We keep hearing from boatyards and owners that Group 24 batteries slide about in the locker. I want us to make a battery tray: it gets screwed to the deck and holds one battery down. The case is 260 x 173 mm, 225 over the posts, up to 25 kg, with the lid anywhere from 180 to 210 high. Under 33 CFR 183.420 it may move 25 mm at most when pulled with 400 N up, lengthwise or sideways. Posts, vents and carrying handle must stay free while it's held. Posts sit near the corners, at least 20 mm in from the edges, and vents within the middle 90 mm of the width. The handle's straps fold over the ends, up to 110 wide and 3 thick.

Owners must be able to swap the battery by hand, without tools. Yards fix things down with four #10 pan-head screws (4.83 mm) and 12.7 mm washers, and they drill their own holes. Lockers are tight, so keep everything within 380 x 210 mm seen from above, and under 800 g. It lives in salt bilge water for years. A tablespoon of spilt acid (15 ml) should stay in the tray, and nothing we add may make a conducting bridge between the posts.

Plan on 40,000 a year, at about $6 each to make, packed. We're a mid-sized marine hardware firm with sheet-metal presses, a welding bay, CNC lathes and mills, injection presses and vacuum forming. Outside we can get castings, extrusions, cold-headed and wire parts, webbing, finishing and the usual catalogue fasteners.

---

**What the battery asks of the tray**

- Downward: 25 kg is 245 N. Clamping adds to it.
- Upward: the hold-down must take the whole 400 N. I take nothing off for the weight, since a battery may be lighter than 25 kg.
- Sideways: with a 210 mm lid the pull acts about 105 mm above the floor, so the tipping moment is 400 N x 0.105 m = 42 Nm.
- By hand: I allow 1 Nm to tighten each fastening.
- Salt water, sulphuric acid and years of steady load govern the materials.

**Holding the lid without covering it**

1. **An open frame presses on the edge of the lid.** A strap or a single bar would be cheaper, but either crosses the vents or the handle. The frame's window is 252 x 145 mm, which leaves a 14 mm ledge over each long side of a centred case. The ends are cut back over a width of about 119 mm for the handle's straps. One long side widens into a pad that stops 51 mm from the centreline, outside the vent strip.

2. **The frame is plastic.** Steel angle round the case would put a conductor beside both posts. Even at 20 x 20 x 2 mm it would weigh 866 mm x 76 mm² x 7.85 g/cm³ = 0.52 kg, most of the 0.8 kg allowed for the whole product.

3. **Two upright rods stand at the ends, 300 mm apart.** On the long sides, even an 18.5 mm boss set right into the pocket's wall makes the base 175.5 + 2 x 18.5 = 212.5 mm wide, against 210 allowed. At the ends, the length over the knobs is 300 + 43 = 343 mm.

4. **The rods stay in the base.** Loose hooks would be simple, but they fall out when the frame comes off. Here the owner removes only two knobs and the frame.

**Locating the foot and keeping the acid in**

5. **The pocket is 265.5 x 175.5 mm and 17 mm deep.** It leaves 5.5 mm of play lengthwise and 2.5 mm across. The gap round the case holds at least 1,615 mm² x 17 mm = 27.5 ml on a level deck; the walls' draft adds a little. The four screws therefore go outside the pocket, and nothing pierces its floor. With a wall no higher than the flanges, 11 mm, only about 11 ml would stay at 2° lengthwise, so the wall stands 6 mm above them. The worst case is a deck tilted 2° toward a corner with the case pushed into it: the gap's mean depth falls by 8.5 mm, which leaves 1,615 mm² x 8.5 mm = 13.7 ml, and the draft adds about 2 ml.

6. **The floor is 3 mm thick on a honeycomb of ribs.** The ribs, 1.7 mm at the foot, stand on the deck under the battery and carry weight and clamp load straight down. Toward the skirt they rise 1.2 mm, and four notches let bilge water out from there; the closed cells under the battery drain only by seeping.

7. **The screw wells flank each rod.** They lie 51 mm to either side and only 2.5 mm inboard of the rod's line, so the rod's pull has a short way to the screws. The wells are 13 mm wide for the washers, with 5.5 mm holes.

**From 1 Nm in the hand to 250 N on the lid**

8. **The thread is 5/16-18 UNC.** At a friction of 0.2, the thread and the toothed seat need about 250 N x (3.5 x 0.30 + 7.4 x 0.39) mm = 1.0 Nm for 250 N a rod. The lead angle of about 3.7° locks itself.

9. **Knob and seat have 20 nesting teeth, 0.3 mm high.** Tightening rides up ramps of about 10°; undoing must climb backs of about 23°, which takes about 250 N x (3.5 x 0.16 + 7.4 x 0.68) mm = 1.4 Nm. The frame's flex keeps the teeth together against vibration.

10. **The knobs are open at the top.** A blind knob must swallow 30 mm of lid range, 12 mm of thread and its own ends, about 47 mm in all. With the rod passing through, the knob is 24.5 mm high.

11. **A lock nut is tightened against a collar near the rod's foot.** At 6 Nm it has six times the hand's torque. A hexagonal pocket under the base stops it from turning, and the collar takes the pull.

12. **The frame's ends are boxes, 22 mm deep at the rods.** With the ledges beside the handle's cut-back as supports, each end bends with 125 N x 59.5 mm = 7.4 Nm. A flat plate as thick as the ledge, 5.5 mm, has 17.5 mm of width left beside the rod hole, so it would see 84 MPa. That is about the resin's short-term strength, with nothing left for creep.

**Materials for acid, salt and steady load**

13. **Base, frame and knobs are polypropylene with 30% glass.** Acid attacks nylon, so it is used only for the rings in the lock nuts, where it is a second lock behind the 6 Nm. Unfilled polypropylene resists it, but is several times less stiff.

14. **Rods and nuts are 316 stainless, and the knobs' inserts are silicon bronze.** The whole clamp hangs on the inserts, and salt water can attack brass. Silicon bronze has hardly any zinc to lose, but costs more than catalogue brass. Each rod stands about 16 mm clear of a centred case.

**How each piece is made at 40,000 a year**

- **Base:** injection moulded. Vacuum forming is cheaper to tool, but cannot form the ribs or the nut pockets. The flanges are cored from below. The sprue enters the middle cell underneath and is drilled off 3 mm above the deck.
- **Frame:** injection moulded, parted at the skirt's lower edge and, in the window, at the ledge. Four gates feed the pad, the opposite ledge and both seats, so that no flow fronts meet in the middle of a rail.
- **Knobs:** injection moulded round their inserts, parted at the wing's widest line.
- **Rods:** cold headed from wire, with rolled threads, then passivated. The cost target decides this: turning the 12.7 mm collar and 6.9 mm shank from bar would cut away 1 − (6.9/12.7)² = 70% of the stainless along the shank.
- **Inserts:** turned on our CNC lathes from 7/16 in hexagonal bar, 12 mm long, and tapped through.
- **Bought:** nylon-insert lock nuts.

**Assembly, from the deck up**

1. Hold each rod in a collet and tighten its lock nut against the collar to 6 Nm.
2. Pass the rods up through the base and press collars and nuts into their pockets, where crush ribs grip them.
3. Lower the frame over the rods. Flared tubes gather a rod that stands up to 3.8 mm aside.
4. Screw on the knobs.

In the boat, the knobs and frame come off, the base is screwed down, the battery goes in, and the frame and knobs go back on.

**Check against the brief**

| Target | Verdict |
|---|---|
| Case 260 x 173 mm | Met: pocket 265.5 x 175.5 mm |
| Lids 180 to 210 mm | Met, with all 12 mm of the insert engaged at both ends: it lies between 197.5 and 239.5 mm above the deck, and the rod's thread runs from 184 to 241 |
| 25 mm at most under 400 N | To be tested. The foot has 5.5 mm of play at most and the lid 6 mm in the frame; the rest is left for flex |
| 25 kg | To be tested; the ribs carry it to the deck |
| Posts, vents and handle free | Met, even with the lid hard over: the frame covers 16 mm at the sides and 7 at the ends, and posts start at 20; the pad stops at 51 mm, the vents at 47; the 110 x 3 mm straps have 118 x 4 |
| No tools for a swap | To be tested with wet hands: nothing needs a tool, but undoing a fully tightened knob takes about 1.4 Nm. If that is too much, the teeth's backs must be flatter |
| Four #10 screws, 12.7 mm washers | Met at nominal size: holes 5.5, wells 13 mm. The washers have only 0.3 mm of room, so oversize ones may bind: the wells must be widened |
| 380 x 210 mm | Met: 343 x 190 mm |
| Under 800 g | Met by estimate: about 695 g, still to be weighed |
| Years in salt water | To be tested, above all the silicon bronze inserts, since the whole clamp hangs on them |
| 15 ml of acid | Met on a level deck, with at least 27.5 ml; not sure at 2° toward a corner, where about 15.7 ml stays at nominal size but a pocket 0.3 mm narrower loses about 0.8; missed on a steeper one: at 3° toward a corner only about 8 ml stays if the case is pushed into it. We must ask what tilt counts, and raise the pocket's wall to suit |
| No bridge between the posts | Met: the frame is plastic and the rods are separate |
| $6 | Not costed, which must be done, packing included, before release; headed rods, mouldings and catalogue nuts serve it, but the silicon bronze inserts work against it |

**Trade-offs and open points**

- The resin creeps, so the knobs need retightening now and then. At 250 N a rod, weight and clamp resist tipping with (245 + 500) N x 0.0865 m = 64 Nm. At 130 N they give 44 Nm, barely above the 42 needed, and a battery lighter than about 23 kg would start to lift at one edge. This stays open: the clamp's loss over months must be measured, and if it falls that far between swaps, the clamp needs a spring.
- I estimate that the seats sink about 1.1 mm at full clamp, with some 21 MPa in the frame's corners and 32 at the peak. These are to be tested.
- The knobs are the only lock, so their hold under vibration is still to be tested.
- On a 180 mm lid the rods stand 22.5 mm above the knobs, as bare but isolated steel.

design.py (build123d, millimetres) builds the pieces and their assembly, and ends with product, the parts list, where each made piece names the folder of its shop programs. Its other words: bodies: what moves as one, the first standing still; joins: how the copies of a body hold; joints: a tree, each at 0 in the pose drawn; after: joints that move first; holds_by: the pair that keeps a setting, or hand, or load; stops: copies that meet at the end of a range; order: each copy with the way it comes from, and how far; show: about six seconds of the product at work; stands: false if it is held, hung or bolted down; mounted: what a wall, door or bench holds; comes_out: pulls right out; carries: the load of its use; yearly: how many are made in a year; spec: the ratings, loads, sizes and flows of such a product; tools: tool points with their payload.

FILE: design.py
"""Group 24 marine battery tray: two knobs on two rods clamp a frame onto the battery that stands in the base."""
from math import cos, radians, tan

from build123d import *


WALL, DRAFT, RIB_DRAFT, CREASE_R = 2.5, 2, 0.75, 2.5

# Rod, lock nut and insert: 5/16-18 UNC; the rod's threads are rolled on a shank of the pitch diameter
THREAD_D, PITCH, SHANK_D = 7.94, 25.4 / 18, 6.9
ROD_X, ROD_Z, ROD_POINT = 150, 1, 0.8
ROD_L, TOP_THREAD = 241, 58
COLLAR_D, COLLAR_H, COLLAR_EDGE, RELIEF_D, RELIEF_L = 12.7, 2.5, 0.3, 6.1, 1.5
NUT_AF, NUT_H, NUT_HEX_H, NUT_SEAT = 12.7, 8.7, 6.4, 9.9  # ASME B18.16.6, 12.42 to 12.75 across the flats
CROWN_D, CROWN_BORE, CROWN_LIP, CROWN_EDGE = 12.2, 9.6, 0.7, 1
INSERT_AF, INSERT_L, INSERT_Z, WAIST_D, WAIST_L = 11.1, 12, 2.5, 10, 3

# Base: the pocket takes a BCI Group 24 case, 260 x 173
BASE_PLAN = (164, 143.5, 95, 10)  # x of the bow, x and y of the corner, corner radius
BASE_H, BASE_CREASE = 20.5, 12.5
WALL_RISE = 6  # the pocket's wall above the flanges, to keep acid in on a tilted deck
POCKET_L, POCKET_W, POCKET_R, FLOOR_Z, FLOOR_EDGE = 265.5, 175.5, 1, 9.5, 0.7
FLOOR_T = 3
BOSS_D, BOSS_Z, ROD_HOLE_D = 18.5, 2.5, 8.4
NUT_PLAY, CRUSH_GAP, CRUSH_D, CRUSH_LEAD = 0.2, 12.3, 1.2, 1.5  # crush ribs
SCREW_X, SCREW_Y, SCREW_HOLE_D, WELL_D, WELL_BOSS_D = 147.5, 51, 5.5, 13, 18  # for #10 pan-head screws and 1/2 in washers
WELL_FLOOR = 4
CELL_PITCH, CELL_REACH, RIB_T = 27.5, 7, 1.7
EJECTOR_D, EJECTORS = 4, ((9.5, 0.5), (9.5, 1.5), (8.5, 2.5))  # pads where ribs meet: x in cell sides, y in pitches
DRAIN_X, DRAIN_W, DRAIN_H, LIP_STEP = 127, 12, 1.2, 0.5
SOLE_L, SOLE_W, SOLE_RAMP = 256, 160, 10  # where the ribs stand on the deck
SPRUE_D, SPRUE_Z, SPRUE_DRILL = 10, 3, 6  # the sprue is drilled off its stub, clear of the deck

# Frame: skirt and corner ribs surround the lid of the same case
FRAME_PLAN = (163.5, 142.5, 91, 8)
FRAME_Z, FRAME_H, LEDGE_Z = 202.5, 22, 16.5
SHOULDER = ((0, 431, 241, 25), (FRAME_H, 253, 164, 8))  # a blunt pyramid: height, length, width, corner radius
RIM_L, RIM_W, RIM_R, RIM_EDGE, RIM_BLEND = 285, 166, 17, 1.5, 1.5
SEAT_X, SEAT_R, SEAT_BLEND = 162, 53, 3
WINDOW_L, WINDOW_W, WINDOW_R, BEVEL = 252, 145, 7, 4.5
PAD_ROOT, PAD_TIP, PAD_Y, PAD_R = 106, 58, 51, 20
PANEL_L, PANEL_W, PANEL_Y, PANEL_DEPTH = 52, 15, 69.5, 0.2
HANDLE_L, HANDLE_W, HANDLE_R, HANDLE_EDGE = 274, 119, 4, 1
LID_L, LID_W, LID_R, LID_EDGE = 271, 176.5, 2, 1.2
LID_RIB_L, LID_RIB_W, LID_RIB_Y, LID_RIB_PITCH = 5, 3, 71.5, 9.5
TUBE_D, TUBE_BORE, TUBE_MOUTH, WEB_T = 16, 11, 14, 3.5
BOX_WALL, BOX_TIP_R = 3, 2.1
GATE_D, GATE_H, RAIL_GATE, SEAT_GATE = 2.4, 0.3, (0, 79.5), (141, 11)
SEAT_T, SEAT_HOLE_D, LEAD_IN = 3.5, 9, 20
TEETH = 20
TOOTH_H, TOOTH_RAMP = 0.3, 0.7  # height, and the ramp's share of the pitch

# Knob
HUB_D, HUB_H, KNOB_H, KNOB_BORE = 20.5, 14, 24.5, 12
WING_L, WING_W, WING_Z, WING_ARCH, WING_EDGE = 43, 22, 19, 100, 2
CORED_L, CORED_W, CORED_Z, CORED_TIP_R, CORED_EDGE = 35, 18.6, 20.5, 1, 0.7  # pockets under the wing
KNOB_ANGLES = (-360 / TEETH, 0)

UP = (Align.CENTER, Align.CENTER, Align.MIN)
RODS = [(-ROD_X, 0), (ROD_X, 0)]
SCREWS = [(i * SCREW_X, j * SCREW_Y) for i in (-1, 1) for j in (-1, 1)]
GATES = [(i * x, i * y) for x, y in (RAIL_GATE, SEAT_GATE) for i in (1, -1)]
KNOB_Z = FRAME_Z + FRAME_H
COLLAR_Z = NUT_SEAT - ROD_Z
FOOT_THREAD = COLLAR_Z - RELIEF_L
COLLAR_SEAT = NUT_SEAT + COLLAR_H
THROAT_Z = FRAME_H - SEAT_T

# Travel
DROP = FRAME_Z - BASE_H - WALL_RISE  # with no battery, the frame slides down onto the pocket's wall
LIFT = ROD_Z + ROD_L - FRAME_Z  # with the knobs off, it lifts off the rods
KNOB_UP = ROD_Z + ROD_L - KNOB_Z - INSERT_Z  # off the rod
KNOB_DOWN = TOP_THREAD - KNOB_UP - 2 * PITCH  # to the thread's run-out
CLAMP = 20 * PITCH  # onto a low case


def level(z):
    return Plane.XY.offset(z)


def lean(height, angle=DRAFT):
    return height * tan(radians(angle))


def bowed(plan, inset):
    """Outline of base and frame: straight sides, bowed ends."""
    bow, x, y, radius = plan
    with BuildSketch() as outline:
        with BuildLine():
            ThreePointArc((x, -y), (bow, 0), (x, y))
            Line((x, y), (-x, y))
            ThreePointArc((-x, y), (-bow, 0), (-x, -y))
            Line((-x, -y), (x, -y))
        make_face()
        fillet(outline.vertices(), radius)
        if inset:
            offset(amount=-inset)
    return outline.sketch


def skirted(crease, height, top, inset=0):
    """The base's drafted skirt, and the slope from its crease up to the rim."""
    with BuildPart() as body:
        for z in (0, crease):
            with BuildSketch(level(z)):
                add(bowed(BASE_PLAN, inset + lean(z)))
        with BuildSketch(level(height)):
            RectangleRounded(*top)
        loft(ruled=True)
        if not inset:
            fillet(body.edges().group_by(Axis.Z)[2], CREASE_R)
    return body.part


def serration(bore, across):
    """The teeth of seat and knob, which nest: tightening rides up their long ramps, and undoing must climb their steeper backs."""
    with BuildPart() as tooth:
        for d in (bore, across):
            width = lean(d, 180 / TEETH - 0.2)
            with BuildSketch(Plane.YZ.offset(d / 2)):
                Polygon((-width / 2, 0), (width / 2, 0), (width * (0.5 - TOOTH_RAMP), TOOTH_H), align=None)
        loft(ruled=True)
    with BuildPart() as ring:
        with PolarLocations(0, TEETH):
            add(tooth.part)
    return ring.part


def honeycomb(pan):
    """The cells under the base: shallow under the floor, deep under the end flanges."""
    steps, under = range(-CELL_REACH, CELL_REACH + 1), FLOOR_Z - FLOOR_T
    centres = [(i * CELL_PITCH * cos(radians(30)), j * CELL_PITCH / 2) for i in steps for j in steps if (i + j) % 2 == 0]
    side = CELL_PITCH * tan(radians(30))
    ejectors = [(i * x * side, j * y * CELL_PITCH) for x, y in EJECTORS for i in (-1, 1) for j in (-1, 1)]
    with BuildPart() as cell:
        with BuildSketch():
            RegularPolygon((CELL_PITCH - RIB_T) / 2, 6, major_radius=False)
        extrude(amount=BASE_H, taper=RIB_DRAFT)
    with BuildPart() as room:
        add(skirted(BASE_CREASE - WALL, BASE_H - FLOOR_T, (POCKET_L + 2 * WALL, POCKET_W + WALL, POCKET_R + WALL), WALL))
        with BuildSketch(level(BASE_H)):
            RectangleRounded(*pan)
        extrude(amount=under - BASE_H, taper=DRAFT, mode=Mode.SUBTRACT)
        with Locations((0, 0, BASE_CREASE)):
            Box(POCKET_L, 2 * POCKET_W, BASE_H, align=UP, mode=Mode.SUBTRACT)
        for places, d, z in ((SCREWS, WELL_BOSS_D, 0), (RODS, BOSS_D, BOSS_Z), (ejectors, EJECTOR_D, DRAIN_H), ([(0, 0)], SPRUE_D, SPRUE_Z)):
            with Locations((0, 0, z)), Locations(*places):
                Cone(d / 2, d / 2 + lean(BASE_H, RIB_DRAFT), BASE_H, align=UP, mode=Mode.SUBTRACT)
    with BuildPart() as cells:
        # Under the battery the ribs stand on the deck; toward the skirt they rise, and water runs round to the notches
        Box(2 * BASE_PLAN[0], 2 * BASE_PLAN[2], DRAIN_H, align=UP)
        for z, grow in ((0, 0), (DRAIN_H, 2 * SOLE_RAMP)):
            with BuildSketch(level(z)):
                Rectangle(SOLE_L + grow, SOLE_W + grow)
        loft(ruled=True, mode=Mode.SUBTRACT)
        with Locations(*centres):
            add(cell.part)
        add(room.part, mode=Mode.INTERSECT)
    return cells.part


def make_base():
    rim = WALL + lean(BASE_H - FLOOR_Z)
    pan = (POCKET_L + 2 * rim, POCKET_W + 2 * rim, POCKET_R + rim)
    with BuildPart() as base:
        add(skirted(BASE_CREASE, BASE_H, pan))
        with BuildSketch(level(BASE_H)):
            RectangleRounded(*pan)
        extrude(amount=WALL_RISE, taper=DRAFT)
        with Locations((0, 0, BASE_CREASE)), Locations(*RODS):
            Cone(BOSS_D / 2 + lean(BASE_H - BASE_CREASE), BOSS_D / 2, BASE_H - BASE_CREASE, align=UP)
        with BuildSketch(level(FLOOR_Z)):
            RectangleRounded(POCKET_L, POCKET_W, POCKET_R)
        extrude(amount=BASE_H, taper=-DRAFT, mode=Mode.SUBTRACT)
        fillet(base.edges().filter_by_position(Axis.Z, FLOOR_Z - 0.1, FLOOR_Z + 0.1), FLOOR_EDGE)
        add(honeycomb(pan), mode=Mode.SUBTRACT)
        with Locations((0, 0, SPRUE_Z)):
            Cone(SPRUE_DRILL / 2, 0.05, lean(SPRUE_DRILL / 2, 90 - 118 / 2), align=UP, mode=Mode.SUBTRACT)  # the drill's point
        # Screw wells
        with Locations((0, 0, WELL_FLOOR)), Locations(*SCREWS):
            Cone(WELL_D / 2, WELL_D / 2 + lean(BASE_H, RIB_DRAFT), BASE_H, align=UP, mode=Mode.SUBTRACT)
            Hole(SCREW_HOLE_D / 2)
        # Pockets for nut and collar, with a pointed crush rib on each flat
        with BuildSketch():
            with Locations(*RODS):
                RegularPolygon((NUT_AF + NUT_PLAY) / 2 + lean(COLLAR_SEAT, RIB_DRAFT), 6, major_radius=False)
        extrude(amount=COLLAR_SEAT, taper=RIB_DRAFT, mode=Mode.SUBTRACT)
        grip = COLLAR_SEAT - BOSS_Z - CRUSH_LEAD
        nose = CRUSH_D / 2 - lean(grip, RIB_DRAFT)
        with Locations((0, 0, BOSS_Z)), Locations(*RODS), PolarLocations((CRUSH_GAP + CRUSH_D) / 2, 6, 30):
            Cone(0.05, nose, CRUSH_LEAD, align=UP)
            with Locations((0, 0, CRUSH_LEAD)):
                Cone(nose, CRUSH_D / 2, grip, align=UP)
        with Locations((0, 0, COLLAR_SEAT)), Locations(*RODS):
            Cone(ROD_HOLE_D / 2, ROD_HOLE_D / 2 + lean(BASE_H, RIB_DRAFT), BASE_H, align=UP, mode=Mode.SUBTRACT)
        # The skirt stands on a set-back lip, with four drain notches
        with BuildSketch():
            add(bowed(BASE_PLAN, -WALL))
            add(bowed(BASE_PLAN, LIP_STEP), mode=Mode.SUBTRACT)
        extrude(amount=DRAIN_H, mode=Mode.SUBTRACT)
        with GridLocations(2 * DRAIN_X, 2 * BASE_PLAN[2], 2, 2):
            Box(DRAIN_W, 4 * WALL, DRAIN_H, align=UP, mode=Mode.SUBTRACT)
    return base.part


def shouldered(inset=0):
    """The frame's drafted skirt under a hipped shoulder, which falls lowest at the bowed ends."""
    with BuildPart() as body:
        for z, *size in SHOULDER:
            with BuildSketch(level(z - inset)):
                RectangleRounded(*size)
        loft(ruled=True)
        for z in (0, FRAME_H + 1):
            with BuildSketch(level(z)):
                add(bowed(FRAME_PLAN, inset + lean(z)))
        loft(ruled=True, mode=Mode.INTERSECT)
        if not inset:
            fillet([e for e in body.edges() if all(1 < v.Z < FRAME_H - 1 for v in e.vertices())], CREASE_R)
    return body.part


def window(grow):
    """The frame's opening, with the pad that reaches over the lid."""
    with BuildSketch() as outline:
        RectangleRounded(WINDOW_L, WINDOW_W, WINDOW_R)
        Polygon((-PAD_TIP / 2, PAD_Y), (PAD_TIP / 2, PAD_Y), (PAD_ROOT / 2, WINDOW_W / 2), (-PAD_ROOT / 2, WINDOW_W / 2),
                align=None, mode=Mode.SUBTRACT)
        fillet(outline.vertices().filter_by_position(Axis.X, -PAD_ROOT, PAD_ROOT), PAD_R)
        if grow:
            offset(amount=grow)
    return outline.sketch


def lid_room(grow, height, taper):
    """The room for the battery's lid, let out at each end for its handle."""
    with BuildPart() as room:
        with BuildSketch():
            RectangleRounded(LID_L + 2 * grow, LID_W + 2 * grow, LID_R + grow)
        extrude(amount=height, taper=taper)
        fillet(room.edges().group_by(Axis.Z)[-1], LID_EDGE)
        with BuildSketch():
            RectangleRounded(HANDLE_L + 2 * grow, HANDLE_W + 2 * grow, HANDLE_R + grow)
        extrude(amount=height, taper=taper)
    return room.part


def end_hollow():
    """Each end is a box, open below and rounded where its walls meet, with the rod's tube webbed to both."""
    with BuildPart() as hollow:
        add(shouldered(WALL))
        with Locations((SEAT_X - SEAT_R, 0)):
            Cone(SEAT_R - WALL, SEAT_R - WALL - lean(FRAME_H - SEAT_T), FRAME_H - SEAT_T, align=UP)
        with BuildSketch():
            add(bowed(FRAME_PLAN, BOX_WALL))
            split(bisect_by=Plane.YZ.offset(LID_L / 2 + BOX_WALL))
            offset(amount=-BOX_TIP_R)
            offset(amount=BOX_TIP_R)
            RectangleRounded(HANDLE_L + 2 * WALL, HANDLE_W + 4 * WALL, HANDLE_R + WALL, mode=Mode.SUBTRACT)
        extrude(amount=FRAME_H, taper=RIB_DRAFT, mode=Mode.INTERSECT)
        with Locations((ROD_X, 0)):
            Cone(TUBE_D / 2, TUBE_D / 2 + lean(FRAME_H, RIB_DRAFT), FRAME_H, align=UP, mode=Mode.SUBTRACT)
        with BuildSketch():
            Rectangle(2 * FRAME_PLAN[0], WEB_T)
        extrude(amount=FRAME_H, taper=-RIB_DRAFT, mode=Mode.SUBTRACT)
    return hollow.part


def funnel():
    """The rod's way through the frame: a flared mouth, the tube's bore and a cone into the seat's hole, with no step to catch its tip."""
    mouth, bore, hole = TUBE_MOUTH / 2, TUBE_BORE / 2, SEAT_HOLE_D / 2
    neck, slope = bore - lean(LEDGE_Z, RIB_DRAFT), tan(radians(LEAD_IN))
    with BuildPart() as way:
        with BuildSketch(Plane.XZ):
            Polygon((0, 0), (mouth, 0), (bore, (mouth - bore) / slope), (neck, THROAT_Z - (neck - hole) / slope), (hole, THROAT_Z),
                    (hole + lean(SEAT_T, RIB_DRAFT), FRAME_H), (0, FRAME_H), align=None)
        revolve()
    return Pos(ROD_X, 0) * way.part


def rimmed():
    """The shoulder with its raised rim and seats, whose blended foot runs out toward the long sides."""
    shoulder, under_edge = shouldered(), level(FRAME_H - RIM_EDGE)
    with BuildSketch(level(FRAME_H / 2)) as plan:
        RectangleRounded(RIM_L, RIM_W, RIM_R)
        with GridLocations(2 * (SEAT_X - SEAT_R), 0, 2, 1):
            Circle(SEAT_R)
        fillet([v for v in plan.vertices() if 1 < abs(v.Y) < SEAT_R], SEAT_BLEND)
    with BuildPart() as top:
        extrude(plan.sketch, FRAME_H / 2, taper=DRAFT)
        fillet(top.edges().group_by(Axis.Z)[-1], RIM_EDGE)
        add(shoulder)
        split(bisect_by=under_edge)
    with BuildPart() as body:
        add(shoulder)
        extrude(plan.sketch, FRAME_H, taper=DRAFT)
        fillet(body.edges(Select.NEW), RIM_BLEND)
        split(bisect_by=under_edge, keep=Keep.BOTTOM)
        add(top.part)
    return body.part


def make_frame():
    with BuildPart() as frame:
        add(rimmed())
        # Bevelled window, and the ledge under it that bears on the lid
        for z, grow in ((LEDGE_Z - 1, 0), (FRAME_H - BEVEL, 0.1), (FRAME_H, BEVEL)):
            with BuildSketch(level(z)):
                add(window(grow))
        loft(ruled=True, mode=Mode.SUBTRACT)
        add(lid_room(0, LEDGE_Z, RIB_DRAFT), mode=Mode.SUBTRACT)
        # Cut-outs for the battery's handle, and the sunk panel on the pad
        with BuildSketch(level(LEDGE_Z)):
            with GridLocations(HANDLE_L - HANDLE_W / 2, 0, 2, 1):
                RectangleRounded(HANDLE_W / 2, HANDLE_W, HANDLE_R)
            offset(amount=-lean(LEDGE_Z, RIB_DRAFT))
        extrude(amount=FRAME_H, taper=-DRAFT, mode=Mode.SUBTRACT)
        opening = frame.faces().sort_by(Axis.Z)[-1].inner_wires()[0]
        fillet([e for e in opening.edges() if abs(e.center().X) > WINDOW_L / 2 + BEVEL + 0.01], HANDLE_EDGE)
        with Locations((0, PANEL_Y, FRAME_H - PANEL_DEPTH)):
            Box(PANEL_L, PANEL_W, PANEL_DEPTH, align=UP, mode=Mode.SUBTRACT)
        # Three ribs at each corner
        with BuildSketch():
            with GridLocations(LID_L, 2 * LID_RIB_Y, 2, 2), GridLocations(0, LID_RIB_PITCH, 1, 3):
                SlotOverall(LID_RIB_L, LID_RIB_W)
        extrude(amount=LEDGE_Z, taper=-RIB_DRAFT)
        # Hollow ends, rod holes and toothed seats
        hollows, teeth = [end_hollow(), funnel()], serration(SEAT_HOLE_D + 0.2, HUB_D - 0.2)
        with PolarLocations(0, 2):
            add(hollows, mode=Mode.SUBTRACT)
        with Locations((0, 0, FRAME_H)), Locations(*RODS):
            add(teeth)
        with Locations((0, 0, FRAME_H)), Locations(*GATES):
            Cylinder(GATE_D / 2, GATE_H, align=UP)
    return frame.part


def make_insert():
    with BuildPart() as insert:
        for z in (0, (INSERT_L + WAIST_L) / 2):
            with BuildSketch(level(z)):
                RegularPolygon(INSERT_AF / 2, 6, major_radius=False)
        extrude(amount=(INSERT_L - WAIST_L) / 2)
        Cylinder(WAIST_D / 2, INSERT_L, align=UP)
        Hole(THREAD_D / 2)
    return insert.part


def wing_pocket(hub):
    with BuildPart() as pocket:
        for z in (HUB_H - 1, CORED_Z):
            draft = lean(z - HUB_H, RIB_DRAFT)
            with BuildSketch(level(z)) as crescent:
                Ellipse(CORED_L / 2 - draft, CORED_W / 2 - draft)
                Circle(hub / 2 + draft, mode=Mode.SUBTRACT)
                split(bisect_by=Plane.YZ)
                fillet([v for v in crescent.vertices() if abs(v.Y) > 1], CORED_TIP_R - draft)
        loft(ruled=True)
    return pocket.part


def make_knob():
    neck, insert_top = HUB_D + 2 * lean(HUB_H, RIB_DRAFT), INSERT_Z + INSERT_L
    flare = ((HUB_H, neck, neck), (WING_Z - 2.5, WING_L - 5, WING_W - 0.5), (WING_Z, WING_L, WING_W))
    crown = (flare[-1], (KNOB_H + 1, WING_L - 0.5, WING_W - 0.5))
    with BuildPart() as knob:
        for sections in (flare, crown):
            for z, length, width in sections:
                with BuildSketch(level(z)):
                    Ellipse(length / 2, width / 2)
            loft()
        with Locations((0, 0, KNOB_H - WING_ARCH)):
            Cylinder(WING_ARCH, WING_L, rotation=(90, 0, 0), mode=Mode.INTERSECT)
        fillet(knob.faces().sort_by(Axis.Z)[-1].edges(), WING_EDGE)
        # A pocket with round ends and a rounded rim cores each wing
        pocket = wing_pocket(neck + 0.2)
        with PolarLocations(0, 2):
            add(pocket, mode=Mode.SUBTRACT)
        fillet([e for e in knob.edges(Select.LAST) if e.length > 1 and all(v.Z < WING_Z - 1 for v in e.vertices())], CORED_EDGE)
        # Hub with a toothed foot
        Cone(HUB_D / 2, neck / 2, WING_Z, align=UP)
        add(serration(SHANK_D, HUB_D + 1), mode=Mode.SUBTRACT)
        # The rod passes right through: entry, insert, open bore
        Cylinder(ROD_HOLE_D / 2, insert_top, align=UP, mode=Mode.SUBTRACT)
        add(Pos(0, 0, INSERT_Z) * make_insert(), mode=Mode.SUBTRACT)
        with Locations((0, 0, insert_top)):
            Cone(KNOB_BORE / 2, KNOB_BORE / 2 + lean(KNOB_H, RIB_DRAFT), KNOB_H, align=UP, mode=Mode.SUBTRACT)
    return knob.part


def make_rod():
    """A collar stud: the lock nut is tightened against the collar with 6 N m, six times what a hand puts on the knob."""
    crest, shank = THREAD_D / 2, SHANK_D / 2
    with BuildPart() as rod:
        Cylinder(crest, FOOT_THREAD, align=UP)
        Cylinder(RELIEF_D / 2, COLLAR_Z, align=UP)
        with Locations((0, 0, COLLAR_Z)):
            Cylinder(COLLAR_D / 2, COLLAR_H, align=UP)
            Cylinder(shank, ROD_L - COLLAR_Z, align=UP)
        *_, under, over, _ = rod.edges().filter_by(GeomType.CIRCLE).group_by(Axis.Z)
        fillet([under.sort_by(SortBy.RADIUS)[-1], *over], COLLAR_EDGE)
        with Locations((0, 0, ROD_L - TOP_THREAD)):
            Cylinder(crest, TOP_THREAD, align=UP)
        ends = rod.edges().group_by(Axis.Z)
        chamfer(ends[0] + ends[-1], ROD_POINT)
    return rod.part


def make_lock_nut():
    """Tight on the rod's collar, it is the rod's head: its hexagon keeps the rod still while the knob turns."""
    with BuildPart() as nut:
        with BuildSketch():
            RegularPolygon(NUT_AF / 2, 6, major_radius=False)
        extrude(amount=NUT_HEX_H)
        Cone(CROWN_D / 2 + NUT_HEX_H, CROWN_D / 2, NUT_HEX_H, align=UP, mode=Mode.INTERSECT)
        Cylinder(CROWN_D / 2, NUT_H, align=UP)
        fillet(nut.edges().group_by(Axis.Z)[-1], CROWN_EDGE)
        with Locations((0, 0, NUT_H)):
            CounterBoreHole(THREAD_D / 2, CROWN_BORE / 2, CROWN_LIP)
    return nut.part


def thread(male, start, end):
    return {"male": male, "d": THREAD_D, "pitch": PITCH, "from": [0, 0, start], "to": [0, 0, end]}


def turned(travel):
    return 360 * travel / PITCH


if __name__ == "__main__":
    nut, rod, insert, knob = make_lock_nut(), make_rod(), make_insert(), make_knob()
    assembly = Compound(children=[
        Location((0, 0, 0)) * make_base(),  # Base-1
        Location((0, 0, FRAME_Z)) * make_frame(),  # Frame-1
        *[Location((*at, NUT_SEAT), (180, 0, 0)) * nut for at in RODS],  # Lock nut
        *[Location((*at, ROD_Z)) * rod for at in RODS],  # Rod
        *[Location((*at, KNOB_Z + INSERT_Z), turn) * insert for at, turn in zip(RODS, KNOB_ANGLES)],  # Insert
        *[Location((*at, KNOB_Z), turn) * knob for at, turn in zip(RODS, KNOB_ANGLES)],  # Knob
    ])

product = {
    "name": "Group 24 battery tray",
    "yearly": 40000,
    "pieces": {
        "Base": {"folder": "base", "material": "PP-GF30", "finish": "#323234 plastic"},
        "Frame": {"folder": "frame", "material": "PP-GF30", "finish": "#323234 plastic"},
        "Knob": {"folder": "knob", "material": "PP-GF30", "finish": "#323234 plastic"},
        "Rod": {"folder": "rod", "material": "stainless steel 316", "finish": "stainless steel",
                "threads": [thread(True, 0, FOOT_THREAD), thread(True, ROD_L - TOP_THREAD, ROD_L)]},
        "Lock nut": {"bought": "nylon-insert lock nut 5/16-18 UNC, stainless", "material": "stainless steel 316",
                     "finish": "stainless steel", "grams": 5, "threads": [thread(False, 0, NUT_H - CROWN_LIP)]},
        "Insert": {"folder": "insert", "material": "silicon bronze C655", "finish": "bronze",
                   "threads": [thread(False, 0, INSERT_L)]},
    },
    "bodies": {"base": ["Base-1"], "frame": ["Frame-1"], "left knob": ["Knob-1", "Insert-1"], "right knob": ["Knob-2", "Insert-2"]},
    "joins": [*[[f"{piece}-{n}", "Base-1", "press"] for piece in ("Lock nut", "Rod") for n in (1, 2)],
              ["Knob-1", "Insert-1", "overmould"], ["Knob-2", "Insert-2", "overmould"]],
    "joints": [
        {"name": "lower", "type": "slide", "on": "base", "moves": "frame", "at": [-ROD_X, 0, FRAME_Z], "axis": [0, 0, 1],
         "range": [-DROP, LIFT], "after": {"left": turned(KNOB_UP), "right": turned(KNOB_UP)}, "comes_out": True, "holds_by": "posed"},
        *[{"name": side, "type": "screw", "on": "base", "moves": f"{side} knob", "at": [*at, KNOB_Z], "axis": [0, 0, 1],
           "pitch": PITCH, "range": [turned(-KNOB_DOWN), turned(KNOB_UP)], "after": {"lower": -KNOB_DOWN - TOOTH_H},
           "comes_out": True, "holds_by": [f"Knob-{n}", "Frame-1"]}
          for n, side, at in zip((1, 2), ("left", "right"), RODS)],  # the frame flexes 1 mm, and so springs the teeth together
    ],
    "stops": [{"joint": "lower", "at": -DROP, "between": ["Frame-1", "Base-1"]}],
    "order": [
        {"put": ["Base-1"]},
        *[step for n in (1, 2) for step in (
            {"group": f"rod {n}", "steps": [{"put": [f"Rod-{n}"]}, {"put": [f"Lock nut-{n}"], "from": [0, 0, -1], "travel": 15}]},
            {"put": [f"@rod {n}"], "from": [0, 0, -1], "travel": ROD_L + 5})],
        {"put": ["Frame-1"], "from": [0, 0, 1], "travel": 45},
        *[step for n in (1, 2) for step in (
            {"group": f"knob {n}", "steps": [{"put": [f"Insert-{n}"]}, {"put": [f"Knob-{n}"], "from": [0, 0, 1], "travel": 25}]},
            {"put": [f"@knob {n}"], "from": [0, 0, 1], "travel": 25})],
    ],
    "show": [
        {"move": {"lower": -CLAMP}, "seconds": 1},
        {"move": {"left": turned(-CLAMP), "right": turned(-CLAMP)}, "seconds": 2.5},
        {"move": {"left": 0, "right": 0}, "seconds": 2},
        {"move": {"lower": 0}, "seconds": 1},
    ],
    "carries": [{"on": ["Base-1"], "newtons": 250}],  # a battery of 25 kg
    "stands": False,
    "mounted": ["Base-1"],  # by the installer's four #10 deck screws
    "spec": {
        "size": [2 * ROD_X + WING_L, 2 * BASE_PLAN[2], KNOB_Z + KNOB_H], "grams": 695,  # with the resin at 1.13 g/cm3
        "volts": 12, "watts_lost": 0,  # the battery's volts; the tray carries no current
        "mates": [["Base-1", "BCI Group 24 case"], ["Frame-1", "BCI Group 24 case"], ["Base-1", f"holes {2 * SCREW_Y}"]],
        "swap": {"pull": [0, 0, 1], "grip": "Frame-1", "release": "knobs", "live": False, "tools": False},
        "loads": [{"on": "Frame-1", "newtons": 400, "way": [0, 0, 1]},  # 33 CFR 183.420: upward, lengthwise and sideways
                  {"on": "Base-1", "newtons": 400, "way": [1, 0, 0], "at": [POCKET_L / 2, 0, BASE_CREASE]},
                  {"on": "Base-1", "newtons": 400, "way": [0, 1, 0], "at": [0, POCKET_W / 2, BASE_CREASE]},
                  {"on": "Base-1", "newtons": 750, "way": [0, 0, -1]},  # battery and clamp
                  {"joint": "left", "newton_metres": 1}, {"joint": "right", "newton_metres": 1}],  # about 250 N a rod
    },
}
